**Kick-off: air-powered twin-pole lifting tool for a hoist**

A nonwovens converter moves rolls in pairs and today threads the lifting poles by hand. They want a below-the-hook end effector that runs two poles through the cores, lifts both rolls and draws the poles out again. Each tool is made to order for one customer, and the next customer's cradle spacing will differ. We expect five a year.

**Load:** 500 kg, 250 kg on each pole. Rolls are up to 1,000 mm in diameter and 800 to 1,100 mm wide, with 76 mm cores. They stand in cradles at 1,300 mm centres, core axes at least 150 mm above the floor.

**Hoist:** 1 t, tool included, so the tool may weigh 450 kg at most. From the hoist hook to the tool's lowest point: 1.9 m at most. The hoist brings 6 bar air at 1,000 l/min and 24 V at 2 A, nothing more.

**Room:** the parking bay takes 2.5 m by 2.1 m. There is an aisle on one side of the rolls only, 2.2 m deep from their faces; behind them 1.0 m is free.

**Use:**
- 30 lifts a day, indoors, in fibre dust.
- Poles in or out within 10 s.
- The empty tool hangs within 2 degrees of level throughout.
- Some rolls go on to an unwinder, so the tool must be able to leave its poles in them and lift away.

**Safety:** EN 13155. Loss of air or current must not release a load. Poles must not move while they carry one.

**Cost:** EUR 22,000 to make, with no tooling to write off.

**Shop:** we turn, mill, saw, fold, weld and paint in house. Local suppliers cast, forge, mould, extrude, print, cut profiles, cut gears, grind, harden and plate.

The designer's answer:

## What the rolls and the hoist ask

I size each pole for a 250 kg roll that bears at mid-span: 2,450 N. The rolls need 1,100 mm between supports, so the hooks stand 1,255 mm apart, with 1,240 mm between their faces. A pole must therefore travel about 1.45 m, all of it into the one aisle.

Moving that much mass so far under a single hoist hook is the main problem. Per side, the rail, leg, cylinders and pole come to about 45 kg.

## Drawing poles without tipping the tool

| Choice | Alternative | Why it loses |
|---|---|---|
| Rails that slide out with the poles | Fixed guides reaching over the aisle | From the rear hooks to the end of the reach is 3.0 m; the bay takes 2.5 m |
| Counterweight moving the other way | None | 90 kg × 1,452 mm / 218 kg = 600 mm shift, about 0.9 m under the hoist hook: over 30° in all, 18° each way at best |
| 162 kg weight at 0.547 of the reach | 90 kg at 1:1 | 1,452 mm travel plus a 420 mm weight; the frame has 1,228 mm |
| Air motor | 24 V motor | 560 W / 24 V = 23 A; we have 2 A |
| Legs swing inboard | Outboard | 772 × sin 38° = 475 mm a side makes the tool over 2.3 m wide while swung, against 1.82 m |

The weight balances closely: 162 × 0.547 = 88.6 kg against 89.5 kg.

## Hooks that only gravity closes

The load hangs on four free J-hooks, and the drive never carries it. Each seat lies plumb under its pin, so load keeps the hook shut and losing air changes nothing. All four open to the same side. To leave the poles behind, the hoist lowers the tool about 51 mm and moves it sideways.

The 45 × 15 mm section is set by a pole nose jamming, not by lifting. 475 N × 573 mm / 1,687 mm³ = 161 MPa, in S355. A load measuring pin carries each hook.

## Poles as light as they may be

A 50 × 4 mm tube in S355 sees 2,450 × 1,255 / 4 = 769 N·m, and 769,000 / 6,160 = 125 MPa. A solid bar would add about 17 kg a pole. With the extra counterweight that is 34 + 34 / 0.547 = 96 kg, which breaks the 450 kg limit.

## Letting go of a pole

Each leg hangs on a 30 mm shaft in line with its rail. A hinged jaw at its foot puts a 10 mm rib into a 31 mm groove in the pole, so it holds by form and not by squeeze.

All four cylinders have the same 3 1/4 inch bore, giving 3,200 N pushing and about 3,000 N pulling at 6 bar.

- **Leg:** the lever is 18 mm when plumb and 86 mm when swung, so 55 and 260 N·m. Holding it swung takes about 50 N·m (estimate).
- **Jaw:** 3,200 N × 91 mm = 290 N·m.

A stop tube ends the long cylinder's travel after 35 mm. Pilot-operated check valves hold a swung leg and a shut jaw if a tube bursts.

## One drive for two rails and a weight

A vane motor turns a 40:1 worm reducer. A 29:17 chain drives a 35 mm cross shaft, whose pinions (30 mm pitch radius) run on a rack along each rail. A toothed belt from the same output carries the weight.

The torque limiter slips at 25 N·m: 25 × 17 / 29 / 0.030 = 489 N, or about 475 N after losses. Starting needs about 200 N (estimate). The reducer is rated 45 N·m. Poles under full load would need 4,900 N × 0.2 = 980 N, so the drive can't drag them both; a single loaded pole needs only 490 N and depends on the interlock.

The limiter sits ahead of both chain and belt, so a slip keeps the rails and the weight in step.

The belt pulls the weight 529 mm off its middle, and its side sliders stand 294 mm apart. It would wedge at a friction of 294 / (2 × 529) = 0.28. The sliders are therefore filled PTFE.

## Carrying a rail that hangs 1.5 m out

At full reach the overhanging weight tips the rail like 33 kg hung 1.5 m ahead of the front roller. The upper rollers, 353 mm behind it, hold the rail down with about 1.4 kN. The 75 × 75 × 2.5 mm tube sees about 30 MPa, so thin walls pay for part of the counterweight. Acetal pads guide it sideways with 0.15 mm a side, shimmed to suit the welded frame.

## Frame and sling

Headroom allows a low four-leg sling, with ropes about 57° from vertical. At 880 kg each corner lifts 2,160 N and pulls 2,700 N inward. The 50 × 80 × 3 mm cross tubes then see about 70 MPa beside the side beams. The shackles stand square to their lugs, so the ropes pull at the bows, 107 mm above the tubes. EN 13155 allows no lasting bend even at twice the load, and two diagonal ropes may have to take it all: 2 × 1,380 / 880 = 3.14 times these pulls. Loops of 20 mm round bar would then see 3.14 × 2,700 × 107 / 1,570 = 577 MPa from the inward pull alone, far past the yield of S355.

Each lifting lug is therefore a solid plate, 68 mm wide and 20 mm thick, which still fits a 1/2 inch shackle. The inward pull gives it 3.14 × 2,700 × 107 / 4,530 = 200 MPa. The lengthwise pull of 1,860 N acts at the shackle's pin, 78 mm up, and adds 3.14 × 1,860 × 78 / 15,400 = 30 MPa. With 5 MPa from the lift and 34 MPa of twist that makes about 240 MPa, against a yield of 345 MPa at this thickness. A 4 mm fillet all round the tube's cap sees 3.14 × 2,700 × 145 / 15,200 = 81 MPa from the inward pull, and about 125 MPa in all. Side-loaded, a shackle bears 1.4 t; with two ropes carrying 880 kg, each pulls 0.8 t. An 8 mm rope is rated only 0.7 t, so before release the sling must get 10 mm ropes, rated 1.05 t each.

## Making five a year, each to its own pitch

No piece needs a die or pattern. A new cradle spacing changes mainly sawn lengths.

| Pieces | Material | Process, and what it asks |
|---|---|---|
| Frame, rails, legs | S355 tube | Sawn; legs milled; vents where welds close a tube |
| Hooks, hangers, ears, lifting lugs | S355 plate | Laser cut; ears and hangers reamed in line after welding |
| Guides, idler plate | S235 plate | Laser cut, then drilled |
| Counterweight | S235 plate | Plasma or laser cut, edges ground, welded |
| Jaws, saddles | S355 hollow bar | Turned, milled to half shells |
| Axles, pins, collars, pinions | C45 | Turned; pinions hobbed |
| Poles | S355, hard chromed | Tube with turned ends, butt welded |
| Cross shaft | Hardened, chromed shafting | Sawn, keyways milled |
| Pads; sliders | Acetal; PTFE | Sawn from strip |
| Clevis-eye bushes | Phosphor bronze | Turned |
| Covers | 5052 aluminium | Laser cut, rolled, folded |

Cylinders, motor, reducer, chain, belt, track rollers, valves, safety controller and sling are bought.

## Air and signals to moving legs

One coiled hose a side carries air and four cores along a tag wire to the rail's front, and a loose loop takes them on to a valve terminal behind the leg. That terminal works both of its side's cylinders. The fixed valves sit on a shelf at the front cross tube, with the controller under it.

From home, the rails start only with jaws shut, legs plumb and the load pins reading under 10 kg above the poles. The jaws open only at home with no load on the poles.

## Assembly and service

1. Weld the frame, bore and paint; fit the lower rollers.
2. Fit the cross shaft, idler, motor, chain, belt and covers.
3. Lower the weight in at mid travel, through the gap between its keeper strips.
4. Lower each rail outboard of its pinion and push it into mesh; fit pads and top rollers, then thread the coiled hoses on their wires.
5. Hang the hooks, lay in the poles, then fit legs, jaws and cylinders.
6. Fit the fixed valves, the controller and the other hoses, then the sling; try the interlocks and proof load.

Rollers are sealed, and leg and jaw hinges run in dry bushes because of the dust. Sliding the motor plate tightens the chain; a jack screw tightens the belt.

## Check against the brief

| Target | Verdict |
|---|---|
| 500 kg | Met by calculation for the poles, at 125 MPa, or 250 at twice the load against a yield of 355, and for the lugs, at about 240 MPa even with two ropes carrying twice the load; missed by the 8 mm ropes if two carry everything, so these must become 10 mm before release |
| EN 13155 proof load | To be tested; by calculation the lugs stay below yield at twice the load, 240 against 345 MPa, if two diagonal ropes take everything; the cross tubes, side beams and tracks have still to be worked out for that case. At three times the load, which must not be released, the poles see 375 MPa against a tensile strength of 470 |
| Tool 450 kg | Met on estimate: 333 kg specified, but a tally by groups gives about 380 kg, which I use for the hoist; to be weighed |
| Hook to lowest point 1.9 m | Met, 1.69 m with the jaws shut and about 1.72 m with them open |
| Bay 2.5 × 2.1 m | Met, 2.27 × 1.82 m |
| Aisle 2.2 m, and 1.0 m behind | Met, 1.95 m and 0.91 m with the narrowest roll centred |
| Roll size and 1,300 mm centres | Met; about 590 mm clear over the pole axis at the lowest lead, and the largest roll needs 500 + 13 + 51 = 564 mm when the hooks drop free |
| Core axis 150 mm up | Met; hooks need 70 + 51 mm under a pole that lies 13 mm low in its core, 134 mm in all |
| Air and 24 V | Met on ratings: 900 of 1,000 l/min, 1.2 of 2 A |
| 10 s | About 8 s with slow zones; to be tested |
| Level within 2° | About 0.8° estimated; to be tested |
| Poles left in the rolls | Met by legs, jaws and open hooks |
| No release on lost air or current | Met; hooks are passive |
| No pole movement under load | Load-pin interlock, backed by the torque limit when both poles are loaded; to be tested |
| 30 lifts a day, in fibre dust | To be tested, above all the open racks, chain and belt |
| EUR 22,000 | Not costed; served by cut and sawn pieces, one cylinder bore and no tooling. Bought parts and shop hours must be added up before release |

One weak spot I don't accept: pinions, racks, belt and the chain's front are open, and a finger can reach them. Safe reach is missed here: before release fixed guards, which add to the 380 kg, must close every place where these draw in. Their shape has still to be worked out at the pinions, which the rails' rear wire tabs pass less than 4 mm above, and along the belt, where the counterweight's belt plate needs a free path. The model doesn't have these guards yet.

Weak spots I accept:
- The coiled hoses are drawn to nearly their 2 m working length.
- A swung leg twists its rail against the pads, so the reach must stay locked out then.
- The counterweight is over 40% of the tool's mass.

design.py (build123d, millimetres) builds the pieces and their assembly, and ends with product, the parts list, where each made piece names the folder of its shop programs. Its other words: bodies: what moves as one, the first standing still; joins: how the copies of a body hold; joints: a tree, each at 0 in the pose drawn; stops: copies that meet at the end of a range; loops: pins that close a linkage; couples: gears, screws, belts and cables; springs: their two ends; cables: drawn only; order: each copy with the way it comes from, and how far; show: about six seconds of the product at work; stands: false if it is held, hung or bolted down; mounted: what a wall, door or bench holds; carries: the load of its use; yearly: how many are made in a year; spec: the ratings, loads, sizes and flows of such a product; drives: what moves each axis; tools: tool points with their payload. Part 1 of 4:

FILE: design.py
"""Pneumatic twin-pole lifting end effector.

Four free hooks under a slung frame carry two poles. Two rails slide lengthwise on the frame; each has a leg that swings
sideways onto a pole's end, and a jaw that grips it. An air motor moves the rails one way and a counterweight the other.
The hooks lift 500 kg; the poles are drawn and pushed only while the load stands on the floor, which load pins in the hooks enforce.
x runs from the far side to the near one, y rearward along the poles, z up; u is x counted outboard from a pole.
"""
import math

from build123d import *


X, Y, Z = Vector(1, 0, 0), Vector(0, 1, 0), Vector(0, 0, 1)
SIDES = (1, -1)  # near, far
UP, DOWN = (Align.CENTER, Align.CENTER, Align.MIN), (Align.CENTER, Align.CENTER, Align.MAX)

# Poles
POLE_X, POLE_Z = 650, 70
POLE_D, POLE_L = 50, 1650
POLE_WALL = 4
JOURNAL_Y, FLANGE_Y, FLANGE_D, FLANGE_L, FLANGE_BORE = 1, 118, 70, 18, POLE_D + 0.2
JOURNAL_L, JOURNAL_BORE, BUTT_CHAMFER, WELD_BEVEL = 80, 25, 6, 3.5  # its seam lies in the clamp, where the load doesn't bend it
GROOVE_D, GROOVE_YS = 36, (34.5, 65.5)  # it takes the jaw's rib wherever the collar lets the pole lie
SPIGOT_D, SPIGOT_L = POLE_D - 2 * POLE_WALL - 0.3, 20
NOSE_L, NOSE_TAPER, NOSE_CHAMFER = 36, (8, 22), 12  # it finds an empty hook within 31, which hangs 13 aside
POLE_TUBE_Y = JOURNAL_Y + JOURNAL_L
POLE_TUBE_L = POLE_L - NOSE_L - POLE_TUBE_Y

# Frame
CROSS, CROSS_L, CROSS_YS = (50, 80, 3, 7), 1668, (155, 1410)
FRAME_Z = POLE_Z + 705  # top of the cross tubes and side beams
CROSS_Z, UNDER_Z = FRAME_Z - CROSS[1] / 2, FRAME_Z - CROSS[1]
CROSS_FRONT, BEAM_FRONT, BEAM_REAR = CROSS_YS[0] - CROSS[0] / 2, CROSS_YS[0] + CROSS[0] / 2, CROSS_YS[1] - CROSS[0] / 2
BEAM, BEAM_X = (40, 80, 2, 4), 693
BEAM_IN = BEAM_X - BEAM[0] / 2
TRACK, TRACK_X, TRACK_CAP_T = (120, 40, 2, 4), 400, 3
TRACK_TOP = FRAME_Z + TRACK[1]
BAR, BAR_L, BAR_FRONT = (40, 120, 2, 4), 980, 1968
TRACK_FRONT = CROSS_FRONT + TRACK_CAP_T
TIE, TIE_Y = (40, 40, 2, 4), 780
GUIDE_TIE, GUIDE_TIE_X = (50, 25, 2, 4), 440  # carries an inner guide
CORNER_L, CORNER_WS, CORNER_T = 285, (60, 200), 2
CROSS_CAP, CROSS_CAP_T = (60, 80, 0, 7), 4
LUG_T, LUG_R, LUG_H, LUG_EYE = 20, 34, 149, 28  # a solid plate, since the ropes also pull it inward
LUG_X, LUG_Z = CROSS_L / 2 + CROSS_CAP_T + LUG_T / 2, UNDER_Z + LUG_H + 4
RING_D, RING_WALL, RING_H, RING_Z = 75, 5, 40, FRAME_Z - 12
ARM, ARM_L, ARM_X, ARM_Z, ARM_SPLAY = (25, 30, 3, 4), 250, 790, FRAME_Z - 20, 17
SHELF_XS, SHELF_W, SHELF_T, SHELF_Z = (-145, 155), 90, 5, FRAME_Z - 30

# Hooks
HOOK_W, HOOK_T, HOOK_DROP, HOOK_KNEE, HOOK_SEAT_R, HOOK_KNEE_R = 45, 15, 593, 358, 33, 150
HOOK_HEAD, HOOK_FUNNEL = 50, 4  # a hook bears 760 N along the pole, and its seat is chamfered toward the pole's nose
HOOK_PIN, HOOK_PIN_Z, FLAG_AT, FLAG_T = 16, POLE_Z + HOOK_DROP, 21, 4
HANGER_W, HANGER_R, HANGER_T, HANGER_GAP = 60, 20, 10, HOOK_T + 2
HEEL_R = 3  # the corners of a hook's head meet the cross tube and end its swing
HOOK_SWING = math.degrees(math.asin((UNDER_Z - HOOK_PIN_Z - HEEL_R) / math.sqrt(2) / (HOOK_HEAD / 2 - HEEL_R))) - 45

# Rails and their guides
RAIL, RAIL_FRONT, RAIL_L, RAIL_CAP_T = (75, 75, 2.5, 5), 69, 1919, 3
RAIL_Z = POLE_Z + 772.5
RAIL_TOP, RAIL_UNDER, RAIL_REAR = RAIL_Z + RAIL[1] / 2, RAIL_Z - RAIL[1] / 2, RAIL_FRONT + RAIL_L
REACH = 1452  # it draws a pole until only its nose is left behind the front hook; the tail stop is 15 further
PAD_W, PAD_H, PAD_T, PAD_PLAY, PAD_PITCH, PAD_SCREW = 60, 80, 15, 0.15, 38, 5
PAD_SCREW_ZS, PAD_REBATE = [11 + k * PAD_PITCH / 2 for k in SIDES], (12.7, 24)  # the rack runs through the inner pads, under their screws
SHIM_T = 1.5  # pads and roller axles are packed to suit the weldment, from 0.5 to 3
GUIDE_W, GUIDE_T = 32, 10
GUIDE_U = RAIL[0] / 2 + PAD_PLAY + PAD_T + SHIM_T  # the inner face of a guide
GUIDE_YS, STUB_Y, STUB_H = (CROSS_FRONT - GUIDE_W / 2, 467), 680, 30
AXLE_BOLT, AXLE_SLOT, WASHER_T = 8, (4, 8.5), 1.6  # the rollers are set to the rail, and the rail to the hooks
ROLLER_D, ROLLER_W, ROLLER_BORE = 35, 19, 15  # yoke track roller NATR15
ROLLER_SEAT = ROLLER_BORE - 0.02  # g6: its inner ring stands still
LOW_ROLLER_Z, TOP_ROLLER_Z = RAIL_UNDER - ROLLER_D / 2, RAIL_TOP + ROLLER_D / 2 + 0.3
SPACER_D, SIDE_SPACER = 20, 21
CARTRIDGE_L = 2 * GUIDE_U - SHIM_T  # an axle with its two rollers and spacers
AXLE_WAIST = CARTRIDGE_L - 2 * (SIDE_SPACER + ROLLER_W)
WHEEL_STAND, WHEEL_SCREW, WHEEL_HOLE, WHEEL_TAP = 33, 10, 10.5, 18  # a single roller stands out from a stub
TAIL_STOP, TAIL_STOP_T = (24, 62), 15
TAB_W, TAB_T, TAB_L, TAB_LEAN, TAB_U, WIRE_HOLE = 25, 6, 130, 38, -35, 8
TAB_HEEL = 8  # the pinion passes under it
TAB_YS = (RAIL_FRONT - 7, RAIL_REAR - TAB_T / 2)
WIRE_X, WIRE_Z = POLE_X + TAB_U - TAB_L * math.sin(math.radians(TAB_LEAN)), RAIL_TOP + TAB_L * math.cos(math.radians(TAB_LEAN))

# Legs; each hangs on a shaft in line with its rail, and swings inboard until the two clamps all but meet
LEG, LEG_FOOT, LEG_CAP_T, LEG_SWING = (75, 50, 3, 6), 30, 3, 38
LEG_TOP, PIVOT_H = RAIL_TOP - LEG_CAP_T - POLE_Z, RAIL_Z - POLE_Z
PIVOT_RING_D, PIVOT_RING_L, PIVOT_END_D = 46, 10, 25
PIVOT_D, PIVOT_PLAY, PIVOT_TAIL, RING_PIN = 30, 0.25, 5, (4, 45)
PIVOT_BUSH, PIVOT_FLANGE, HUB_D = (30, 34, 16), (42, 2), 44
FACE_T, FACE_TONGUE = 15, (20, 112)  # the plate that closes a rail's front, and reaches down behind the leg
FACE_Y = RAIL_FRONT - FACE_T
PIVOT_L = 2 * FACE_Y - LEG[1]
HUB_L = PIVOT_L - 2 * (PIVOT_FLANGE[1] + PIVOT_PLAY)
STOP_PIN, STOP_R, STOP_SLOT = (16, 30), 60, 17  # it stands in an arc in the leg's back, whose one end sets the leg plumb
STOP_OVER = 1  # degrees by which the arc's other end lies past the cylinder's stroke
STAND_D, STAND_DROP = 22, 95  # for a rail's buffer
END_PLATE_W, END_PLATE_ZS, END_PLATE_T, END_SCREW, END_SCREW_U, END_SCREW_Z = 56, (10, 95), 6, 6, 18, 57
SPARE_D, SPARE_U, SPARE_Z = 9, 20, 121

# Pole clamps
SHELL_D, SHELL_L, JAW_L, SHELL_GAP, SPLIT_ANGLE = 80, 115, 113, 2.5, 35
# The jaw shuts at its cylinder's stroke end and holds the pole by its rib; the saddle stands clear of the pole, and is open outboard to swing off it
JAW_BORE, RIB_D, RIB_W, RIB_CHAMFER, SADDLE_BORE, MOUTH_H, MOUTH_FLARE = 51, 39, 10, 2, 53, 27, 5
HINGE_R, HINGE_EYE, HINGE_PIN, HINGE_BUSH, HINGE_EAR_T, JAW_BARREL_WALL = 56, 15, 16, (16, 18, 15), 15, 5
HINGE_U, HINGE_Z = -HINGE_R * math.cos(math.radians(SPLIT_ANGLE)), -HINGE_R * math.sin(math.radians(SPLIT_ANGLE))
CLAMP_Y, LEVER_U, LEVER_Z, LEVER_ZS, CLAMP_LEAN = 35, -134, 12, (-62, -26), 4

# Cylinders: 3 1/4 inch bore, 3/4 inch rod with 5/8-18 thread, clevis mount with 3/4 inch pins
BORE, BARREL_D, CAP_W, CAP_T, HEAD_T, CAP_DROP, SPIGOT_H = 82.55, 89, 95, 34, 40, 32, 3
TIE_ROD_D, TIE_ROD_AT, ROD_D, ROD_THREAD, ROD_PITCH, PISTON_T = 8, 35, 19.05, 15.88, 1.411, 28
GLAND_D, GLAND_H, CUSHION_D, CUSHION_L = 44, 8, 28, 18
FORK_GAP, FORK_W, FORK_R, FORK_THROAT, FORK_L, JAM_NUT, CYLINDER_PIN = 32, 54, 19, 30, 50, 9.5, 19.05
PORT_D, PORT_PITCH, PORT_DROP = 13.16, 1.337, 14  # G1/4
LONG_STROKE, SHORT_STROKE = 203, 48
ROD_STAND = {LONG_STROKE: 70, SHORT_STROKE: 72}  # from the head to the rod's pin, at the full stroke in
STOP_TUBE_BORE, STOP_TUBE_PRESS = 77.5, 0.04
TAG, TAG_SCREW, TAG_PITCH, TAG_DROP, TAG_EDGE = (42, 128, 1.5), 5, 24, 26, 10  # a blank for the inspection record
EYE_R, EYE_T, EYE_BORE, EYE_FLANGE_D, EYE_FLANGE_T, EYE_BUSH_L, EYE_PRESS = 19, 25, 23, 30, 3.2, 12, 0.06  # bushes
EYE_BUSH_BORE = CYLINDER_PIN + EYE_PRESS  # it closes by that much when it is pressed in
SWING_U, SWING_Y, SWING_Z, SWING_LEAN = -19, -72, POLE_Z + 915, 0.4
BOOM_D, BOOM_REAR, ROD_STUB_D, ROD_STUB_REAR = 30, 120, 25, LEG[1] + 4  # round bars, whose ends are the long cylinder's pins
POST, POST_Y, POST_COPE = (30, 30, 3), 92, 3
POST_SEAT, POST_PLAY = 29, 0.2  # its spigot stands in both walls of the rail
BAR_PIN_L, BAR_PIN_SCREW, BAR_PIN_TAP, BAR_PIN_WASHER, FORK_SLEEVE = FORK_W + 0.6, 8, 18, (8.4, 24, 2), (19.5, 36, FORK_GAP)
BAR_PIN_Y = SWING_Y - BAR_PIN_L / 2
CYLINDER_LUG_H, CLAMP_LUG_FOOT = 30, (-16, 20)


def barrel_length(stroke):
    return stroke + PISTON_T + 2 * SPIGOT_H


def pin_distance(stroke):
    """From pin to pin, with the piston on the head. There a long rod is turned in its clevis until the leg just meets its stop pin, and locked."""
    return CAP_DROP + CAP_T + barrel_length(stroke) + HEAD_T + ROD_STAND[stroke] + stroke


CLAMP_U = LEVER_U + pin_distance(SHORT_STROKE) * math.sin(math.radians(CLAMP_LEAN))
CLAMP_Z = LEVER_Z + pin_distance(SHORT_STROKE) * math.cos(math.radians(CLAMP_LEAN))
ROD_STUB_U = SWING_U + pin_distance(LONG_STROKE) * math.sin(math.radians(SWING_LEAN))
ROD_STUB_Z = SWING_Z - pin_distance(LONG_STROKE) * math.cos(math.radians(SWING_LEAN))
SWUNG_STUB = Vector(ROD_STUB_U, ROD_STUB_Z - RAIL_Z).rotate(Axis.Z, -LEG_SWING)
SWING_STROKE, CLAMP_STROKE = round(pin_distance(LONG_STROKE) - (SWUNG_STUB - (SWING_U, SWING_Z - RAIL_Z)).length, 2), SHORT_STROKE - 1

# Reach drive. A chain joins the reducer to the cross shaft, whose pinions run on a rack along each rail's inner face.
# A belt from the reducer to an idler at the rear, on the far side, carries the counterweight
SHAFT_D, SHAFT_L, SHAFT_Y, SHAFT_PLAY, SHAFT_CHAMFER = 35, 1222, 613, 0.04, 0.5
MODULE, PINION_TEETH, PRESSURE_ANGLE, BACKLASH, PINION_W, PINION_HUB = 2, 30, 20, 0.15, 12, (52, 22)
RACK_W, RACK_H, RACK_GAPS = 12, 14, range(-3, 235)
PINION_R, RACK_PITCH = MODULE * PINION_TEETH / 2, math.pi * MODULE
BELT_PITCH, BELT_W, BELT_TEETH, PULLEY_TEETH = 8, 20, 454, 22  # endless HTD 8M
BELT_BACK, BELT_LAND, TOOTH_H, TOOTH_WS = 1.55, 0.69, 3.2, (5, 2.6)  # straight flanks
PULLEY_R, BELT_SPAN, BELT_TOP = PULLEY_TEETH * BELT_PITCH / (2 * math.pi), (BELT_TEETH - PULLEY_TEETH) * BELT_PITCH / 2, POLE_Z + 812
PULLEY_FACE, PULLEY_FLANGE, PULLEY_FLANGE_T, PULLEY_HUB_D, PULLEY_HUB_L = 25, 3.5, 2, 40, 14
PULLEY_W, SHAFT_Z = PULLEY_FACE + 2 * PULLEY_FLANGE_T, BELT_TOP - BELT_BACK - PULLEY_R
BLOCK_W, BLOCK_L, BLOCK_H, BLOCK_X, BLOCK_PITCH, BLOCK_BELLY = 25, 104, 70, 443, 82, 58
SWIVEL_D, SWIVEL_BALL, SWIVEL_WS, BLOCK_LIP, BLOCK_LIP_D = 55, 47, (25, 20), 4, 49  # spherical plain bearing GE35
SWIVEL_X = BLOCK_X + BLOCK_W / 2 - BLOCK_LIP - SWIVEL_WS[1] / 2
SEAT_W, SEAT_L, SEAT_T = BLOCK_W, 22, 12
BLOCK_Z = TRACK_TOP + SEAT_T
COLLAR_D, COLLAR_L = 55, 22
COLLAR_X = SWIVEL_X - (SWIVEL_WS[0] + COLLAR_L) / 2
KEY_W, KEY_H, KEY_SUNK, KEY_L = 10, 8, 5, 25  # DIN 6885
IDLER_PLATE_T, IDLER_STUD, STUD_L, STUD_THREAD, STUD_WASHER_T, IDLER_SLOT = 12, 16, 33, 22, 3, (14, 16.5)
IDLER_PLATE_FRONT, IDLER_PLATE_TOP, IDLER_WINDOW = 1928, POLE_Z + 830, (20, 54)
JACK_SCREW, JACK_AT, PLATE_NOSE = 6, 39, 25  # a screw in the plate's edge draws the axle along its slot, and keeps it from turning
BEARING, AXLE_FLANGE, AXLE_SHOULDER_D = (15, 35, 11), (36, 6), 20  # 6202
GRIP_L, GRIP_W, GRIP_T, GRIP_PITCHES, GRIP_SCREW = 64, 42, 15, (40, 32), 5  # toothed clamp plate
GRIP_CHANNEL, GRIP_SQUEEZE, GRIP_GROOVE_W, GRIP_GROOVE_H = BELT_W + 2, 0.2, 5, 3.7
GRIP_LAND = BELT_BACK + BELT_LAND - GRIP_SQUEEZE
CHAIN_PITCH, CHAIN_LINKS, CHAIN_TEETH, CHAIN_SPAN, CHAIN_X = 12.7, 70, (29, 17), 297.46, -490  # 08B-1
CHAIN_ROLLER, CHAIN_INNER, CHAIN_OUTER, CHAIN_H, SPROCKET_T, SPROCKET_L = 8.51, 7.75, 14.5, 11.8, 7.2, 28
OUTPUT_D, OUTPUT_KEY, SLIP_TORQUE = 20, (6, 6, 63), 25  # N m; the worm wheel sits on a friction clutch
OUTPUT_Y, OUTPUT_Z = SHAFT_Y - CHAIN_SPAN, SHAFT_Z
BELT_X, AXLE_X = CHAIN_X + SPROCKET_T / 2 - SPROCKET_L - PULLEY_W / 2, -BAR_L / 2 - IDLER_PLATE_T
IDLER_Y, GRIP_Y = OUTPUT_Y + BELT_SPAN, OUTPUT_Y + 57 * BELT_PITCH
MOTOR_X, WORM_OFFSET, WORM_RATIO, GEARBOX_W, GEARBOX_YS, GEARBOX_H = -428, 38, 40, 72, (-66, 36), 110
MOTOR_PLATE_XS, MOTOR_PLATE_YS, MOTOR_PLATE_T, STRAP_T = (-480, -320), (205, 400), 8, 6
MOTOR_PLATE_MID, STRAP_WINDOW = (sum(MOTOR_PLATE_XS) / 2, sum(MOTOR_PLATE_YS) / 2), (100, 120)
MOTOR_BOLTS = [(x, y) for x in (-467, -333) for y in (222, 384)]
GEARBOX_FEET = [(x, y) for x in (-24, 24) for y in (-76, 46)]
GEARBOX_Z, FOOT_T = TRACK_TOP + MOTOR_PLATE_T, 10
MOTOR_FLANGE_D, MOTOR_FLANGE_T, MOTOR_D, MOTOR_H, MOTOR_CAP_D, MOTOR_CAP_H = 122, 14, 84, 62, 36, 26
MOTOR_AT = Vector(MOTOR_X, OUTPUT_Y - WORM_OFFSET, GEARBOX_Z + GEARBOX_H)
MOTOR_SCREW_R, MOTOR_SCREW_TURNS, MOTOR_SEAT, MOTOR_SHAFT = 52, (25, 115, 205, 295), 8, (11, 23, 4)

# Counterweight: a base between the tracks, a plate that makes the side steps, and a block with a deck that reaches out to the belt
WEIGHT_TRAVEL = REACH * PULLEY_R / PINION_R * CHAIN_TEETH[1] / CHAIN_TEETH[0]
BUFFER_D, BUFFER_H, BUFFER_X, BUFFER_STUD, BUFFER_TAP = 30, 20, 150, 8, 23
WEIGHT_W, WEIGHT_T, WEIGHT_REAR, STEP_W, STEP_T, STEP_FRONT = 530, 50, 1160, 662, 25, 740
DECK_T, DECK_XS, DECK_YS = 6, (-450, 185), (705, 935)
BELT_PLATE_T, BELT_PLATE_XS, BELT_PLATE_L, DECK_SCREW, DECK_SCREW_X, DECK_SCREW_PITCH = 5, (-555, -415), 140, 6, -434, 90
WEIGHT_TOP = BELT_TOP + BELT_PLATE_T + DECK_T
BASE_W, BASE_T, BASE_YS = 648, 40, (812, BAR_FRONT - BUFFER_H - WEIGHT_TRAVEL)
BASE_Z = WEIGHT_TOP - WEIGHT_T - STEP_T - BASE_T / 2
TRIM_XS, TRIM_YS = (-280, 10), (850, 1115)  # this window trims it to the rails' mass, and lies on the motor's side
FOLLOWER_D, FOLLOWER_W, FOLLOWER_STUD, FOLLOWER_TAP, FOLLOWER_YS = 22, 12, (10, 1, 23), 26, (876, 1090)  # cam follower KR22
SLIDER, SLIDER_YS, SLIDER_PITCH, SLIDER_SINK, SLIDER_TAP = (44, 18, 15), (836, 1130), 22, 14, 14  # dressed to 0.5 of play or more
# Inside each track a runner carries the rollers, and two strips over them keep them down; the weight is set in between those
STRIP, STRIP_YS, KEEPER_L, KEEPER_GAP = (14, 6), (830, 1935), 370, 0.5
STRIP_X, RUNNER_Z = TRACK_X - (TRACK[0] + STRIP[0]) / 2, FRAME_Z + TRACK[3] + STRIP[1] / 2
FOLLOWER_Z = RUNNER_Z + (FOLLOWER_D + STRIP[1]) / 2
KEEPER_Z = FOLLOWER_Z + (FOLLOWER_D + STRIP[1]) / 2 + KEEPER_GAP
STAND_L = CROSS_FRONT - BUFFER_H - RAIL_FRONT

# Covers, hose carriers and switches
COVER_T, COVER_R, COVER_SCREW, COVER_HOLE, COVER_SKIRT_Z = 2, 45, 5, 5.5, FRAME_Z + 34
RIVET_NUT, RIVET_NUT_HEAD, RIVET_NUT_THREAD = (7, 9), (10, 1), 5.5
COVER_XS, COVER_FRONT, COVER_Z, COVER_SLOT = (-504, -TRACK_X - TRACK[0] / 2 - RIVET_NUT_HEAD[1]), 455, POLE_Z + 840, 40
COVER_AXIS, COVER_CORNER = SHAFT_Y + 5, 25
COVER_SCREW_YS, COVER_SCREW_Z = (510, 570), FRAME_Z + 15
IDLER_COVER_XS, IDLER_COVER_FRONT, IDLER_COVER_SCREW_YS = (-552, AXLE_X - 0.5), 1835, (1984, 2002)
SWITCH, SWITCH_MID, SWITCH_X, SWITCH_PITCH, SWITCH_SCREW = (40, 26, 12), 12, 347, 17.5, 3  # under the near track
SWITCH_YS, LEAD_XS = (BASE_YS[0] + 5, BAR_FRONT - BUFFER_H - 5), (334, 380, 388)
HOSE_BAR_D, HOSE_BAR_L, HOSE_BAR_Y, HOSE_BAR_Z, HOSE_POST = 12, 870, 680, POLE_Z + 806, (20, 6)
BUNDLE_D, TIE_XS = 12, (-370, -270, -150, -70, 120, 320)
COIL_D, COIL_STRAND, COIL_TURNS, COIL_END, COIL_NUT_H, WIRE_D = 27, 8, 45, (26, 20), 4, 2
COIL_YS = (TAB_YS[0] + TAB_T / 2, 515)
COIL_SAGS = {1: (1, 6, 8, 8, -4, 8, -1), -1: (0, 5, 2, 8, 4, 8, 0)}  # how far a coil hangs under its wire, at even steps along it
UNION, UNION_AT, UNION_EAR_T, UNION_TURN = (24, 24, 20), 26, 2, 20  # under a bearing block's front screw
ISLAND, ISLAND_X, ISLAND_Y, ISLAND_SCREW_X, ISLAND_SEAT = (170, 50, 38), 55, 230, 76, 11.5
VALVE_XS, REGULATOR_X, SOCKET_X = (-22, -1, 20), -52, 50
CONTROLLER, CONTROLLER_SCREW_X, SERVICE, SERVICE_X, SERVICE_SCREW_X, UNDER_SHELF_Y = (196, 76, 36), 50, (84, 44, 40), -98, 34, 224
LEG_VALVE, LEG_VALVE_Z, LEG_VALVE_SCREW_Z = (60, 32, 100), 490, 25  # behind a leg
ENCODER_X, ENCODER_RING, READ_HEAD, READ_HEAD_PITCH = TRACK_X, (48, 10), (10, 38, 12.5), 30

# Sling
APEX = Vector(0, sum(CROSS_YS) / 2, POLE_Z + 1490)
BOW_R, BOW_D, SHACKLE_L, SHACKLE_GAP, SHACKLE_PIN, SHACKLE_EYE = 16.5, 13, 39, 21, 16, 30  # 1/2 inch bow shackle
ROPE_D, THIMBLE_R, THIMBLE_W, THIMBLE_L, FERRULE_D, FERRULE_L = 8, 13, 10, 58, 17, 36
LINK_R, LINK_L, LINK_D = 40, 60, 16  # master link for a 1 t hoist hook

PIN_PLAY, PIN_HEAD_T, CLIP_PLAY, EDGE_BREAK = 0.05, 5, 0.8, 0.5
CLIPS = {15: (14.3, 1), 16: (15.2, 1), CYLINDER_PIN: (18, 1.2), 20: (19, 1.2)}  # DIN 471: groove and thickness
PITCH = {3: 0.5, 4: 0.7, 5: 0.8, 6: 1, 8: 1.25, 10: 1.5, 16: 2}


# ---------------------------------------------------------------- helpers

def at(origin, z=Z, x=None):
    return Location(Plane(origin, x_dir=x, z_dir=z))


def side_on(x, y, z):
    """Local z points across the tool; an outline is drawn in y and z."""
    return at((x, y, z), X, Y)


def face_on(x, y, z, s=1):
    """Local z points along the poles; an outline is drawn in u and z."""
    return at((x, y, z), -s * Y, s * X)


def polar(r, angle):
    return r * math.cos(math.radians(angle)), r * math.sin(math.radians(angle))


def outline(*corners):
    """A polygon; a corner (x, y, r) is rounded."""
    with BuildSketch(mode=Mode.PRIVATE) as sketch:
        points = [c[:2] for c in corners]
        turning = sum(a[0] * b[1] - b[0] * a[1] for a, b in zip(points, points[1:] + points[:1]))
        Polygon(*(points if turning > 0 else points[::-1]), align=None)
        for corner in corners:
            if len(corner) > 2:
                fillet(sketch.vertices().sort_by_distance((*corner[:2], 0))[0], corner[2])
    return sketch.sketch


def holes(points, d):
    """Round holes in the sketch that is being drawn."""
    with Locations(*points):
        Circle(d / 2, mode=Mode.SUBTRACT)


def bore(place, d, depth):
    """A hole along the -z of place, in the part that is being built."""
    with Locations(place):
        Cylinder(d / 2, depth, align=DOWN, mode=Mode.SUBTRACT)


def tapped(place, d, depth):
    """A blind tapped hole with its core hole, which runs three pitches deeper."""
    bore(place, d, depth)
    bore(place, round(d - PITCH[d], 1), depth + 3 * PITCH[d])


def countersunk(places, d):
    """Holes for ISO 10642 screws."""
    with Locations(*places):
        CounterSinkHole(1.1 * d / 2, 1.12 * d, counter_sink_angle=90)


def boss(place, d, length):
    with Locations(place):
        Cylinder(d / 2, length, align=UP)


def hexagon(place, across, height, mode=Mode.ADD):
    with BuildSketch(Plane(place), mode=Mode.PRIVATE) as flats:
        RegularPolygon(across / 2, 6, major_radius=False)
    extrude(flats.sketch, amount=height, mode=mode)


def plate(sketch, t):
    with BuildPart() as part:
        extrude(sketch, amount=t / 2, both=True)
    return part.part


def dressed_plate(sketch, t):
    """Too large for the tumbler, it has its cut edges chamfered."""
    with BuildPart() as part:
        extrude(sketch, amount=t / 2, both=True)
        chamfer(part.faces().filter_by(Axis.Z).edges(), EDGE_BREAK)
    return part.part


def turned(*profile):
    """A round piece from its half section: radius, z."""
    with BuildPart() as part:
        with BuildSketch(Plane.XZ):
            add(outline(*profile))
        revolve(axis=Axis.Z)
    return part.part


def sleeve(inside, outside, length, edge=0.0):
    """A ring that stands on z = 0, with its outer edges broken."""
    r, big = inside / 2, outside / 2
    rim = [(big - edge, 0), (big, edge), (big, length - edge), (big - edge, length)] if edge else [(big, 0), (big, length)]
    return turned((r, 0), *rim, (r, length))


def tube(section, length):
    w, h, wall, r = section
    with BuildPart() as part:
        with BuildSketch():
            RectangleRounded(w, h, r)
            RectangleRounded(w - 2 * wall, h - 2 * wall, r - wall, mode=Mode.SUBTRACT)
        extrude(amount=length / 2, both=True)
    return part.part


def pipe(d, wall, length):
    with BuildPart() as part:
        Cylinder(d / 2, length)
        if wall:
            Cylinder(d / 2 - wall, length, mode=Mode.SUBTRACT)
    return part.part


def vented(section, length):
    """A tube that the welds close, with a vent in its underside."""
    with BuildPart() as part:
        add(tube(section, length))
        bore(at((0, -section[1] / 2, 0), -Y), 4, section[2] + 1)
    return part.part


def tube_cap(section, t):
    with BuildSketch() as sketch:
        RectangleRounded(section[0], section[1], section[3])
    return plate(sketch.sketch, t)


def drawn(*corners, round_holes=(), d=0):
    with BuildSketch(mode=Mode.PRIVATE) as sketch:
        add(outline(*corners))
        if round_holes:
            holes(round_holes, d)
    return sketch.sketch


def fold_line(out, wall):
    """The axis that a fold runs along, and where on it the fold starts and ends."""
    top = wall.edges().sort_by(Axis.Y)[-1].bounding_box()
    return (Y if out.X else X), top.min.X, top.max.X


def folded(t, web, *lips):
    """Sheet whose web lies on z = 0. A lip is the way out of the web, how far that way its fold starts, its inner radius, and its wall, which hangs from there."""
    with BuildPart() as sheet:
        extrude(web, amount=t, dir=Z)
        for out, edge, r, wall in lips:
            along, start, end = fold_line(out, wall)
            with BuildSketch(Plane(out * edge + along * start - Z * r, out, out.cross(Z))):
                Circle(r + t)
                Circle(r, mode=Mode.SUBTRACT)
                Rectangle(r + t, r + t, align=Align.MIN, mode=Mode.INTERSECT)
            extrude(amount=end - start, dir=along)
            extrude(Plane(out * (edge + r), along, along.cross(Z)) * wall, amount=t, dir=out)
    return sheet.part


def clip_end(d, z):
    """The half section of a shaft's end, from its circlip's groove at z."""
    r, (groove, t) = d / 2, CLIPS[round(d)]
    return [(r, z), (groove / 2, z), (groove / 2, z + t + 0.1), (r, z + t + 0.1), (r, z + t + 2.1), (r - 1, z + t + 3.1), (0, z + t + 3.1)]


def pin(d, grip):
    """A headed pin with a circlip groove; the shank points to -z."""
    r, (groove, t) = (d - PIN_PLAY) / 2, CLIPS[d]
    head, neck, end = round(d / 2) + 3, -grip - CLIP_PLAY, -grip - CLIP_PLAY - t - 3.1
    return turned((0, PIN_HEAD_T), (head - 1, PIN_HEAD_T), (head, PIN_HEAD_T - 1), (head, 0), (r, 0), (r, neck), (groove / 2, neck),
                  (groove / 2, neck - t - 0.1), (r, neck - t - 0.1), (r, end + 1), (r - 1, end), (0, end))


# ---------------------------------------------------------------- frame

def make_cross_tube():
    return vented(CROSS, CROSS_L)


def make_side_beam():
    return vented(BEAM, BEAM_REAR - BEAM_FRONT)


TRACK_MID = (TRACK_FRONT + BAR_FRONT) / 2
READ_HEAD_HOLES = [(0, TRACK[1] / 2, TRACK_MID - SHAFT_Y + k * READ_HEAD_PITCH / 2) for k in SIDES]
SWITCH_HOLES = [(SWITCH_X - TRACK_X, -TRACK[1] / 2, TRACK_MID - y + k * SWITCH_PITCH / 2) for y in SWITCH_YS for k in SIDES]
COVER_HOLES = [(-TRACK[0] / 2, COVER_SCREW_Z - FRAME_Z - TRACK[1] / 2, TRACK_MID - y) for y in COVER_SCREW_YS]
TRACK_TAPS = [(place, way) for places, way in ((READ_HEAD_HOLES, Y), (SWITCH_HOLES, -Y)) for place in places]


def make_track():
    with BuildPart() as track:
        add(vented(TRACK, BAR_FRONT - TRACK_FRONT))
        for place, way in TRACK_TAPS:
            bore(at(place, way), SWITCH_SCREW, TRACK[2] + 1)  # M3
        for place in COVER_HOLES:
            bore(at(place, -X), RIVET_NUT[0], TRACK[2] + 1)
    return track.part


def strip(length):
    with BuildPart() as part:
        Box(*STRIP, length)
    return part.part


def make_runner():
    return strip(STRIP_YS[1] - STRIP_YS[0])


def make_keeper_strip():
    return strip(KEEPER_L)


def make_cross_cap():
    return tube_cap(CROSS_CAP, CROSS_CAP_T)


def make_track_cap():
    return tube_cap(TRACK, TRACK_CAP_T)


def make_rear_bar():
    return vented(BAR, BAR_L)


def make_middle_tie():
    return vented(TIE, 2 * TRACK_X - TRACK[0])


def make_guide_tie():
    return tube(GUIDE_TIE, BEAM_IN - GUIDE_TIE_X)


def make_corner_plate():
    return plate(outline((0, 0), (0, -CORNER_L), (-CORNER_WS[0], -CORNER_L, 20), (-CORNER_WS[1], 0)), CORNER_T)


def make_lifting_lug():
    """It is welded all round a cross tube's cap; the origin is in its eye."""
    with BuildSketch() as sketch:
        add(outline((-LUG_R, -LUG_H), (LUG_R, -LUG_H), (LUG_R, 0), (-LUG_R, 0)))
        Circle(LUG_R)
        holes([(0, 0)], LUG_EYE)
    return plate(sketch.sketch, LUG_T)


def make_ring_arm():
    with BuildPart() as arm:
        with Locations((0, 0, ARM_L / 2 - ARM[0] / 2)):
            add(tube(ARM, ARM_L + ARM[0]))
        split(bisect_by=Plane.XY.rotated((0, ARM_SPLAY, 0)))
    return arm.part


def make_ring():
    return pipe(RING_D, RING_WALL, RING_H)


UNDER_SHELF_SCREWS = [(x + k * half, UNDER_SHELF_Y) for x, half in ((ISLAND_X, CONTROLLER_SCREW_X), (SERVICE_X, SERVICE_SCREW_X)) for k in SIDES]


def make_valve_shelf():
    (far, near), front, rear = SHELF_XS, BEAM_FRONT, BEAM_FRONT + SHELF_W
    screws = [(ISLAND_X + k * ISLAND_SCREW_X, ISLAND_Y) for k in SIDES] + UNDER_SHELF_SCREWS  # M6
    return plate(drawn((far, front), (near, front), (near, rear, 10), (far, rear, 10), round_holes=screws, d=6), SHELF_T)


def make_hook_hanger():
    rise = UNDER_Z - HOOK_PIN_Z
    with BuildSketch() as sketch:
        add(outline((-HANGER_W / 2, rise), (-HANGER_W / 2, -HANGER_R, HANGER_R), (HANGER_W / 2, -HANGER_R, HANGER_R), (HANGER_W / 2, rise)))
        holes([(0, 0)], HOOK_PIN)
        holes([(0, FLAG_AT)], 5)  # M5, for the load pin's flag
    return plate(sketch.sketch, HANGER_T)


HOOK_SEAT = Vector(0, -HOOK_DROP - POLE_D / 2 + HOOK_SEAT_R)


def make_hook():
    """The seat lies plumb under the pin, so that the load keeps the hook shut; +z is the front."""
    r = HOOK_SEAT_R + HOOK_W / 2
    slant = math.degrees(math.asin(r / (-HOOK_SEAT.Y - HOOK_KNEE)))
    with BuildSketch() as side:
        with BuildLine():
            FilletPolyline((0, 0), (0, -HOOK_KNEE), HOOK_SEAT + polar(r, 180 - slant), radius=HOOK_KNEE_R)
            CenterArc(HOOK_SEAT, r, 180 - slant, 175 + slant)
            offset(amount=HOOK_W / 2)
        make_face()
        RectangleRounded(HOOK_HEAD, HOOK_HEAD, HEEL_R)
    with BuildPart() as hook:
        add(dressed_plate(side.sketch, HOOK_T))
        Hole(HOOK_PIN / 2)
        with Locations(HOOK_SEAT + Z * HOOK_T / 2):
            Cone(HOOK_SEAT_R - 1, HOOK_SEAT_R + HOOK_FUNNEL, HOOK_FUNNEL + 1, align=DOWN, mode=Mode.SUBTRACT)
    return hook.part


def upright(foot, top):
    """The origin is at the rail's height."""
    return outline((-GUIDE_W / 2, foot - RAIL_Z), (GUIDE_W / 2, foot - RAIL_Z), (GUIDE_W / 2, top - RAIL_Z, 6), (-GUIDE_W / 2, top - RAIL_Z, 6))


def guide(foot, top, axle):
    """For a roller axle's bolt and a pad; +z faces away from the rail."""
    with BuildPart() as part:
        with BuildSketch():
            add(upright(foot, top))
            with Locations((0, axle - RAIL_Z)):
                SlotCenterToCenter(*AXLE_SLOT, rotation=90, mode=Mode.SUBTRACT)
        extrude(amount=GUIDE_T / 2, both=True)
        countersunk([(0, z, GUIDE_T / 2) for z in PAD_SCREW_ZS], PAD_SCREW)
    return part.part


def make_front_guide():
    return guide(UNDER_Z, RAIL_TOP + 2, LOW_ROLLER_Z)


def make_rear_guide():
    return guide(FRAME_Z, RAIL_TOP + 38, TOP_ROLLER_Z)


def make_roller_stub():
    with BuildSketch() as sketch:
        add(upright(FRAME_Z, FRAME_Z + STUB_H))
        holes([(0, LOW_ROLLER_Z - RAIL_Z)], WHEEL_HOLE)
    return plate(sketch.sketch, GUIDE_T)


def make_guide_pad():
    with BuildSketch() as sketch:
        Rectangle(PAD_W, PAD_H)
        holes([(0, z) for z in PAD_SCREW_ZS], PAD_SCREW)  # M5
    return plate(sketch.sketch, PAD_T)


def make_inner_pad():
    with BuildPart() as part:
        add(make_guide_pad())
        with Locations((0, -PAD_H / 2, -PAD_T / 2)):
            Box(PAD_W, PAD_REBATE[1], PAD_REBATE[0], align=(Align.CENTER, Align.MIN, Align.MIN), mode=Mode.SUBTRACT)
    return part.part


def make_pad_shim():
    with BuildSketch() as sketch:
        RectangleRounded(GUIDE_W, PAD_H - 2, 3)
        holes([(0, z) for z in PAD_SCREW_ZS], 1.1 * PAD_SCREW)
    return plate(sketch.sketch, SHIM_T)


def make_axle_shim():
    with BuildSketch() as sketch:
        RectangleRounded(SPACER_D + 2, SPACER_D + 2, 3)
        holes([(0, 0)], AXLE_SLOT[1])
    return plate(sketch.sketch, SHIM_T)


ROLLER_AXLE_L = CARTRIDGE_L - 1


def make_roller_axle():
    """It ends short of its spacers, so that the bolt through it clamps the rollers' inner rings."""
    r, end, waist = ROLLER_SEAT / 2, ROLLER_AXLE_L / 2, AXLE_WAIST / 2
    half = [(AXLE_SLOT[1] / 2, end), (r - 0.5, end), (r, end - 0.5), (r, waist), (SPACER_D / 2, waist)]
    return turned(*half, *[(x, -z) for x, z in half[::-1]])


def make_side_spacer():
    return sleeve(ROLLER_BORE, SPACER_D, SIDE_SPACER, 0.5)


WHEEL_GRIP = WHEEL_STAND + ROLLER_W + 0.1


def make_wheel_axle():
    with BuildPart() as axle:
        add(turned((0, 0), (SPACER_D / 2, 0), (SPACER_D / 2, WHEEL_STAND), (ROLLER_SEAT / 2, WHEEL_STAND), *clip_end(ROLLER_SEAT, WHEEL_GRIP)))
        tapped(at((0, 0, 0), -Z), WHEEL_SCREW, WHEEL_TAP)
    return axle.part


IDLER_COVER_TAPS = [at((y - IDLER_Y, IDLER_PLATE_TOP - SHAFT_Z, 0), Y) for y in IDLER_COVER_SCREW_YS]
COVER_TAP = 13


def idler_plate_sketch():
    """It closes the rear bar's far end; the origin is on the idler's axis."""
    front, bar, low, high = IDLER_PLATE_FRONT - IDLER_Y, BAR_FRONT - IDLER_Y, FRAME_Z - SHAFT_Z, IDLER_PLATE_TOP - SHAFT_Z
    with BuildSketch() as sketch:
        add(outline((front, low, 6), (bar + BAR[0] + 5, low), (JACK_AT, -PLATE_NOSE, 12), (JACK_AT, PLATE_NOSE, 12), (bar + BAR[0] + 5, high), (front, high, 6)))
        with Locations((bar - IDLER_WINDOW[0] / 2 - 4, (low + high) / 2)):
            RectangleRounded(*IDLER_WINDOW, 4, mode=Mode.SUBTRACT)
        SlotCenterToCenter(*IDLER_SLOT, mode=Mode.SUBTRACT)
    return sketch.sketch


def make_idler_plate():
    with BuildPart() as part:
        extrude(idler_plate_sketch(), amount=IDLER_PLATE_T / 2, both=True)
        bore(at((JACK_AT, 0, 0), X), 1.1 * JACK_SCREW, JACK_AT)
        for place in IDLER_COVER_TAPS:
            tapped(place, COVER_SCREW, COVER_TAP)
    return part.part


def make_bar_cap():
    return tube_cap(BAR, TRACK_CAP_T)


def make_bearing_seat():
    with BuildSketch() as sketch:
        RectangleRounded(SEAT_W, SEAT_L, 3)
        holes([(0, 0)], 8)  # M8
    return plate(sketch.sketch, SEAT_T)


def make_hose_post():
    w, low = HOSE_POST[0] / 2, TRACK_TOP - HOSE_BAR_Z
    return plate(outline((-w, low), (w, low), (w, w, 6), (-w, w, 6)), HOSE_POST[1])


def make_hose_bar():
    return pipe(HOSE_BAR_D, 0, HOSE_BAR_L)


def hood(xs, front, axis, wall, ear=(), screws=()):
    """It lies over a wheel: its web is rolled down behind it, and its inner wall folded."""
    t, outer, inner = COVER_T, xs[0] + COVER_T, xs[1] - 2 * COVER_T
    web = drawn((outer, front), (inner, front), *ear, (inner, axis), (outer, axis), round_holes=screws, d=COVER_HOLE)
    tail = outline((outer, -COVER_R), (inner, -COVER_R), (inner, -COVER_R - 20, 3), (outer, -COVER_R - 20, 3))
    return t, web, (Y, axis, COVER_R, tail), (X, inner, t, wall)


def hood_side(front, axis, low):
    """A hood's outer wall, which is welded along its web."""
    rear = axis + COVER_R + COVER_T
    return outline((front, COVER_T), (rear, COVER_T, COVER_R + COVER_T), (rear, low, COVER_CORNER), (front, low, COVER_CORNER))


def astride_shaft(wall, screws=()):
    with BuildSketch(mode=Mode.PRIVATE) as sketch:
        add(wall)
        with Locations((SHAFT_Y, SHAFT_Z - COVER_Z - COVER_SLOT)):
            SlotCenterToCenter(2 * COVER_SLOT, COVER_SLOT, rotation=90, mode=Mode.SUBTRACT)
        for y in screws:
            holes([(y, COVER_SCREW_Z - COVER_Z)], COVER_HOLE)
    return sketch.sketch


def drive_cover_sheet():
    """Over the cross shaft's sprocket; its inner wall is screwed to the far track."""
    top, rear, low = -COVER_T - 0.5, COVER_AXIS + COVER_R, FRAME_Z + TRACK[3] - COVER_Z
    wall = outline((COVER_FRONT, -COVER_T), (COVER_AXIS, -COVER_T), (COVER_AXIS, top), (rear, top, COVER_R - 4), (rear, low, COVER_CORNER), (COVER_FRONT, low, COVER_CORNER))
    return hood(COVER_XS, COVER_FRONT, COVER_AXIS, astride_shaft(wall, COVER_SCREW_YS))


def make_drive_cover():
    return folded(*drive_cover_sheet())


def make_drive_cover_side():
    return plate(astride_shaft(hood_side(COVER_FRONT, COVER_AXIS, COVER_SKIRT_Z - COVER_Z)), COVER_T)


def idler_cover_sheet():
    """An ear of its web is screwed down on the idler plate."""
    low, inner, tip, (a, b) = COVER_SKIRT_Z - IDLER_PLATE_TOP, IDLER_COVER_XS[1] - 2 * COVER_T, -BAR_L / 2 + 2, IDLER_COVER_SCREW_YS
    wall = outline((IDLER_COVER_FRONT, -COVER_T), (BAR_FRONT, -COVER_T), (BAR_FRONT, low, 3), (IDLER_COVER_FRONT, low, COVER_CORNER))
    ear = [(inner, a - 9), (tip, a - 9, 4), (tip, b + 9, 4), (inner, b + 9)]
    return hood(IDLER_COVER_XS, IDLER_COVER_FRONT, IDLER_Y, wall, ear, [(AXLE_X + IDLER_PLATE_T / 2, y) for y in (a, b)])


def make_far_idler_cover():
    return folded(*idler_cover_sheet())


def make_idler_cover_side():
    return plate(hood_side(IDLER_COVER_FRONT, IDLER_Y, COVER_SKIRT_Z - IDLER_PLATE_TOP), COVER_T)


# ---------------------------------------------------------------- reach drive

def make_bearing_block():
    """The bearing goes in from +z, against a lip; the block's belly hangs between its two seats."""
    foot, half = BLOCK_Z - SHAFT_Z, BLOCK_H / 2
    with BuildPart() as block:
        with BuildSketch():
            side = [(BLOCK_BELLY / 2, -half), (BLOCK_BELLY / 2, foot), (BLOCK_L / 2, foot), (BLOCK_L / 2, half)]
            add(outline(*side, *[(-x, y) for x, y in side[::-1]]))
            holes([(0, 0)], BLOCK_LIP_D)
        extrude(amount=BLOCK_W / 2, both=True)
        bore(Pos(0, 0, BLOCK_W / 2), SWIVEL_D, BLOCK_W - BLOCK_LIP)
        chamfer(block.edges().filter_by(GeomType.CIRCLE).group_by(Axis.Z)[-1], 0.5)
        for k in SIDES:
            bore(at((k * BLOCK_PITCH / 2, half, 0), Y), 9, BLOCK_H)
    return block.part


PINION_L = PINION_W + PINION_HUB[1]
KEY_XS = (SHAFT_L / 2 - PINION_L / 2, PINION_L / 2 - SHAFT_L / 2, CHAIN_X + (SPROCKET_L - SPROCKET_T) / 2)
KEY_TOP = SHAFT_D / 2 + 3.3
PINION_SCREW = at((0, PINION_HUB[0] / 2, PINION_W + PINION_HUB[1] / 2), Y)
SLOPE = math.tan(math.radians(PRESSURE_ANGLE))


def flank(r):
    """The point at radius r on the involute of the tooth that points along +x."""
    roll = math.acos(min(PINION_R * math.cos(math.radians(PRESSURE_ANGLE)) / r, 1))
    return polar(r, math.degrees((RACK_PITCH / 2 - BACKLASH) / (2 * PINION_R) + SLOPE - math.tan(roll) + roll) - PRESSURE_ANGLE)


def make_pinion():
    """Its outer face lies on z = 0."""
    root, base, tip = PINION_R - 1.25 * MODULE, PINION_R * math.cos(math.radians(PRESSURE_ANGLE)), PINION_R + MODULE
    side = [flank(r) for r in (root - 0.5, base, base + 0.5, PINION_R - 0.5, PINION_R + 0.7, tip)]
    with BuildSketch() as tooth:
        with BuildLine():
            Polyline((side[0][0], 0), *side[:2])
            ThreePointArc(*side[1:4])
            ThreePointArc(*side[3:])
            Line(side[-1], (side[-1][0], 0))
            mirror(about=Plane.XZ)
        make_face()
    with BuildPart() as pinion:
        with BuildSketch():
            Circle(root)
            with PolarLocations(0, PINION_TEETH):
                add(tooth.sketch)
        extrude(amount=PINION_W)
        boss(Pos(0, 0, PINION_W), *PINION_HUB)
        hub_bore(SHAFT_D + SHAFT_PLAY, KEY_W, KEY_TOP)
        bore(PINION_SCREW, 8, PINION_HUB[0] / 2)  # M8
    return pinion.part


def make_rack():
    """It lies along x; the origin is on its pitch line, in the gap that the pinion stands in at home."""
    half, deep = RACK_PITCH / 4 + BACKLASH / 2, 1.25 * MODULE
    gap = outline((-half - deep * SLOPE, deep), (deep * SLOPE - half, -deep), (half - deep * SLOPE, -deep), (half + deep * SLOPE, deep))
    with BuildSketch() as sketch:
        with Locations((RACK_GAPS[0] * RACK_PITCH, MODULE)):
            Rectangle((len(RACK_GAPS) - 1) * RACK_PITCH, RACK_H, align=(Align.MIN, Align.MAX))
        with Locations(*[(k * RACK_PITCH, 0) for k in RACK_GAPS]):
            add(gap, mode=Mode.SUBTRACT)
    return plate(sketch.sketch, RACK_W)

def make_cross_shaft():
    with BuildPart() as shaft:
        with Locations(Rot(0, 90, 0)):
            Cylinder(SHAFT_D / 2, SHAFT_L)
        chamfer(shaft.edges().filter_by(GeomType.CIRCLE), SHAFT_CHAMFER)
        with BuildSketch(Plane.XY.offset(SHAFT_D / 2 - KEY_SUNK)):
            with Locations(*[(x, 0) for x in KEY_XS]):
                SlotOverall(KEY_L, KEY_W)
        extrude(amount=KEY_SUNK, mode=Mode.SUBTRACT)
    return shaft.part


def collar(hole, outside, length):
    with BuildPart() as part:
        with Locations((0, 0, -length / 2)):
            add(sleeve(hole, outside, length, 1))
        bore(at((outside / 2, 0, 0), X), 8, outside / 2)  # M8
    return part.part


def make_shaft_collar():
    return collar(SHAFT_D + SHAFT_PLAY, COLLAR_D, COLLAR_L)


AXLE_SHOULDER = AXLE_X - BELT_X - PULLEY_W / 2
AXLE_GRIP = AXLE_SHOULDER + PULLEY_W + 0.1
JACK_HOLE = at((IDLER_STUD / 2, 0, -IDLER_PLATE_T / 2), X)


def make_idler_axle():
    """Its flange lies on z = 0. The bearings' inner rings stand still, and slide on between its shoulder and a circlip."""
    stud, (flange, t) = IDLER_STUD / 2, AXLE_FLANGE
    with BuildPart() as axle:
        add(turned((0, -STUD_L), (stud - 1.5, -STUD_L), (stud, 1.5 - STUD_L), (stud, 0), (flange / 2, 0), (flange / 2, t), (AXLE_SHOULDER_D / 2, t),
                   (AXLE_SHOULDER_D / 2, AXLE_SHOULDER), (BEARING[0] / 2, AXLE_SHOULDER), *clip_end(BEARING[0], AXLE_GRIP)))
        bore(JACK_HOLE * Pos(0, 0, 1), JACK_SCREW, IDLER_STUD + 2)  # M6
    return axle.part


def motor_plate_sketch():
    with BuildSketch() as sketch:
        with Locations(MOTOR_PLATE_MID):
            RectangleRounded(MOTOR_PLATE_XS[1] - MOTOR_PLATE_XS[0], MOTOR_PLATE_YS[1] - MOTOR_PLATE_YS[0], 6)
    return sketch.sketch


def make_motor_plate():
    """With the strap plate it is clamped round the far track; sliding the two tightens the chain."""
    with BuildPart() as part:
        with BuildSketch():
            add(motor_plate_sketch())
            holes(MOTOR_BOLTS, 8)  # M8
        extrude(amount=MOTOR_PLATE_T / 2, both=True)
        countersunk([at((MOTOR_X + x, OUTPUT_Y + y, -MOTOR_PLATE_T / 2), -Z) for x, y in GEARBOX_FEET], 6)
    return part.part


def make_strap_plate():
    with BuildSketch() as sketch:
        add(motor_plate_sketch())
        holes(MOTOR_BOLTS, 9)
        with Locations(MOTOR_PLATE_MID):
            RectangleRounded(*STRAP_WINDOW, 10, mode=Mode.SUBTRACT)
    return plate(sketch.sketch, STRAP_T)


GRIP_HOLES = [(a * GRIP_PITCHES[1] / 2, b * GRIP_PITCHES[0] / 2) for a in SIDES for b in SIDES]


GRIP_GROOVES = [(k + 0.5) * BELT_PITCH - GRIP_L / 2 for k in range(GRIP_L // BELT_PITCH)]


def make_belt_grip():
    """Grooved for eight HTD 8M teeth. The belt's back lies on z = 0 and runs along y; it is squeezed before the ledges beside it come down."""
    r = GRIP_GROOVE_W / 2
    floor = GRIP_LAND + GRIP_GROOVE_H - r
    with BuildSketch() as slot:
        SlotCenterToCenter(BELT_W, GRIP_GROOVE_W)
    with BuildPart() as groove:
        extrude(slot.sketch, amount=-floor)
        revolve(split(slot.sketch, Plane.XZ, mode=Mode.PRIVATE).face(), Axis.X)
    with BuildPart() as grip:
        Box(GRIP_W, GRIP_L, GRIP_T, align=UP)
        Box(GRIP_CHANNEL, GRIP_L, GRIP_LAND, align=UP, mode=Mode.SUBTRACT)
        with Locations(*[(0, y, floor) for y in GRIP_GROOVES]):
            add(groove.part, mode=Mode.SUBTRACT)
        for x, y in GRIP_HOLES:
            bore(Pos(x, y, GRIP_T), GRIP_SCREW, GRIP_T)  # M5
    return grip.part


DECK_SCREWS = [(DECK_SCREW_X, GRIP_Y + k * DECK_SCREW_PITCH / 2) for k in SIDES]


def make_belt_plate():
    """Screwed under the deck's end, it lies on the belt's upper run."""
    with BuildSketch() as sketch:
        with Locations((sum(BELT_PLATE_XS) / 2, GRIP_Y)):
            RectangleRounded(BELT_PLATE_XS[1] - BELT_PLATE_XS[0], BELT_PLATE_L, 8)
        holes([(BELT_X + x, GRIP_Y + y) for x, y in GRIP_HOLES], 1.1 * GRIP_SCREW)
        holes(DECK_SCREWS, DECK_SCREW)  # M6
    return plate(sketch.sketch, BELT_PLATE_T)


# ---------------------------------------------------------------- counterweight

def make_weight_block():
    """The deck is let into its front."""
    w, (front, rear) = WEIGHT_W / 2, DECK_YS
    return dressed_plate(outline((-w, rear), (DECK_XS[1], rear, 10), (DECK_XS[1], front), (w, front, 5), (w, WEIGHT_REAR, 5), (-w, WEIGHT_REAR, 5)), WEIGHT_T)


def make_weight_plate():
    w = STEP_W / 2
    return dressed_plate(outline((-w, STEP_FRONT, 8), (w, STEP_FRONT, 8), (w, WEIGHT_REAR, 8), (-w, WEIGHT_REAR, 8)), STEP_T)


FOLLOWERS, SLIDERS = [[at((s * BASE_W / 2, y, FOLLOWER_Z), s * X, Y) for s in SIDES for y in ys] for ys in (FOLLOWER_YS, SLIDER_YS)]
SLIDER_SCREWS = [place * Pos(k * SLIDER_PITCH / 2, 0, 0) for place in SLIDERS for k in SIDES]
WEIGHT_BUFFERS = [at((s * BUFFER_X, BASE_YS[1], BASE_Z), Y) for s in SIDES]
ON_BASE = Pos(0, 0, -BASE_Z)


def weight_base_sketch():
    with BuildSketch() as sketch:
        with Locations((0, sum(BASE_YS) / 2)):
            RectangleRounded(BASE_W, BASE_YS[1] - BASE_YS[0], 3)
        with Locations((sum(TRIM_XS) / 2, sum(TRIM_YS) / 2)):
            RectangleRounded(TRIM_XS[1] - TRIM_XS[0], TRIM_YS[1] - TRIM_YS[0], 25, mode=Mode.SUBTRACT)
    return sketch.sketch


def make_weight_base():
    d, pitch, _ = FOLLOWER_STUD
    with BuildPart() as base:
        add(dressed_plate(weight_base_sketch(), BASE_T))
        for place in FOLLOWERS:
            bore(ON_BASE * place, d, FOLLOWER_TAP)  # M10 x 1
            bore(ON_BASE * place, d - pitch, FOLLOWER_TAP + 3 * pitch)
        for place in SLIDER_SCREWS:
            tapped(ON_BASE * place, PAD_SCREW, SLIDER_TAP)
        for place in WEIGHT_BUFFERS:
            tapped(ON_BASE * place, BUFFER_STUD, BUFFER_TAP)
    return base.part


SLIDER_SEAT = SLIDER[2] - SLIDER_SINK / 2 + 1.12 * PAD_SCREW  # the screws' heads lie under its face


def make_slider():
    with BuildPart() as slider:
        Box(*SLIDER, align=UP)
        with Locations(*[(k * SLIDER_PITCH / 2, 0, SLIDER[2]) for k in SIDES]):
            CounterSinkHole(1.1 * PAD_SCREW / 2, SLIDER_SINK / 2, counter_sink_angle=90)
    return slider.part


def make_weight_deck():
    (far, near), (front, rear) = DECK_XS, DECK_YS
    with BuildPart() as deck:
        add(dressed_plate(outline((far, front, 8), (near, front), (near, rear, 10), (far, rear, 8)), DECK_T))
        with Locations(*DECK_SCREWS):
            Hole(1.1 * DECK_SCREW / 2)
    return deck.part


# ---------------------------------------------------------------- rails

POST_HOLE = Vector(SWING_U, 0, RAIL_FRONT + RAIL_L / 2 - POST_Y)


def make_rail():
    """The post stands through both its walls; -x is inboard, +z the front."""
    with BuildPart() as rail:
        add(tube(RAIL, RAIL_L))
        bore(at(POST_HOLE + Y * RAIL[1] / 2, Y), POST_SEAT, RAIL[1])
        bore(at((-RAIL[0] / 2, 0, 0), -X), 4, RAIL[2] + 1)  # vent
    return rail.part


def make_rail_cap():
    return tube_cap(RAIL, RAIL_CAP_T)


STOP_AT = polar(STOP_R, 270 - LEG_SWING / 2)


def make_face_plate():
    """The origin is on the pivot."""
    w, r, (edge, drop) = RAIL[0] / 2, RAIL[3], FACE_TONGUE
    with BuildSketch() as sketch:
        add(outline((-w, w, r), (-w, -drop, 30), (edge, -drop, 15), (edge, -w, 8), (w, -w, r), (w, w, r)))
        holes([(0, 0)], PIVOT_D)
        holes([STOP_AT], STOP_PIN[0])
    return plate(sketch.sketch, FACE_T)


def make_pivot_shaft():
    """The ring's shoulder lies on z = 0; the tail is welded behind the face plate."""
    r, end, tail = PIVOT_D / 2, (PIVOT_END_D - PIN_PLAY) / 2, -PIVOT_L - FACE_T - PIVOT_TAIL
    with BuildPart() as shaft:
        add(turned((0, tail), (r, tail), (r, -1), (r - 1, 0), (end, 0), (end, PIVOT_RING_L), (end - 1, PIVOT_RING_L + 1), (0, PIVOT_RING_L + 1)))
        bore(at((r, 0, PIVOT_RING_L / 2), X), RING_PIN[0], PIVOT_D)
    return shaft.part
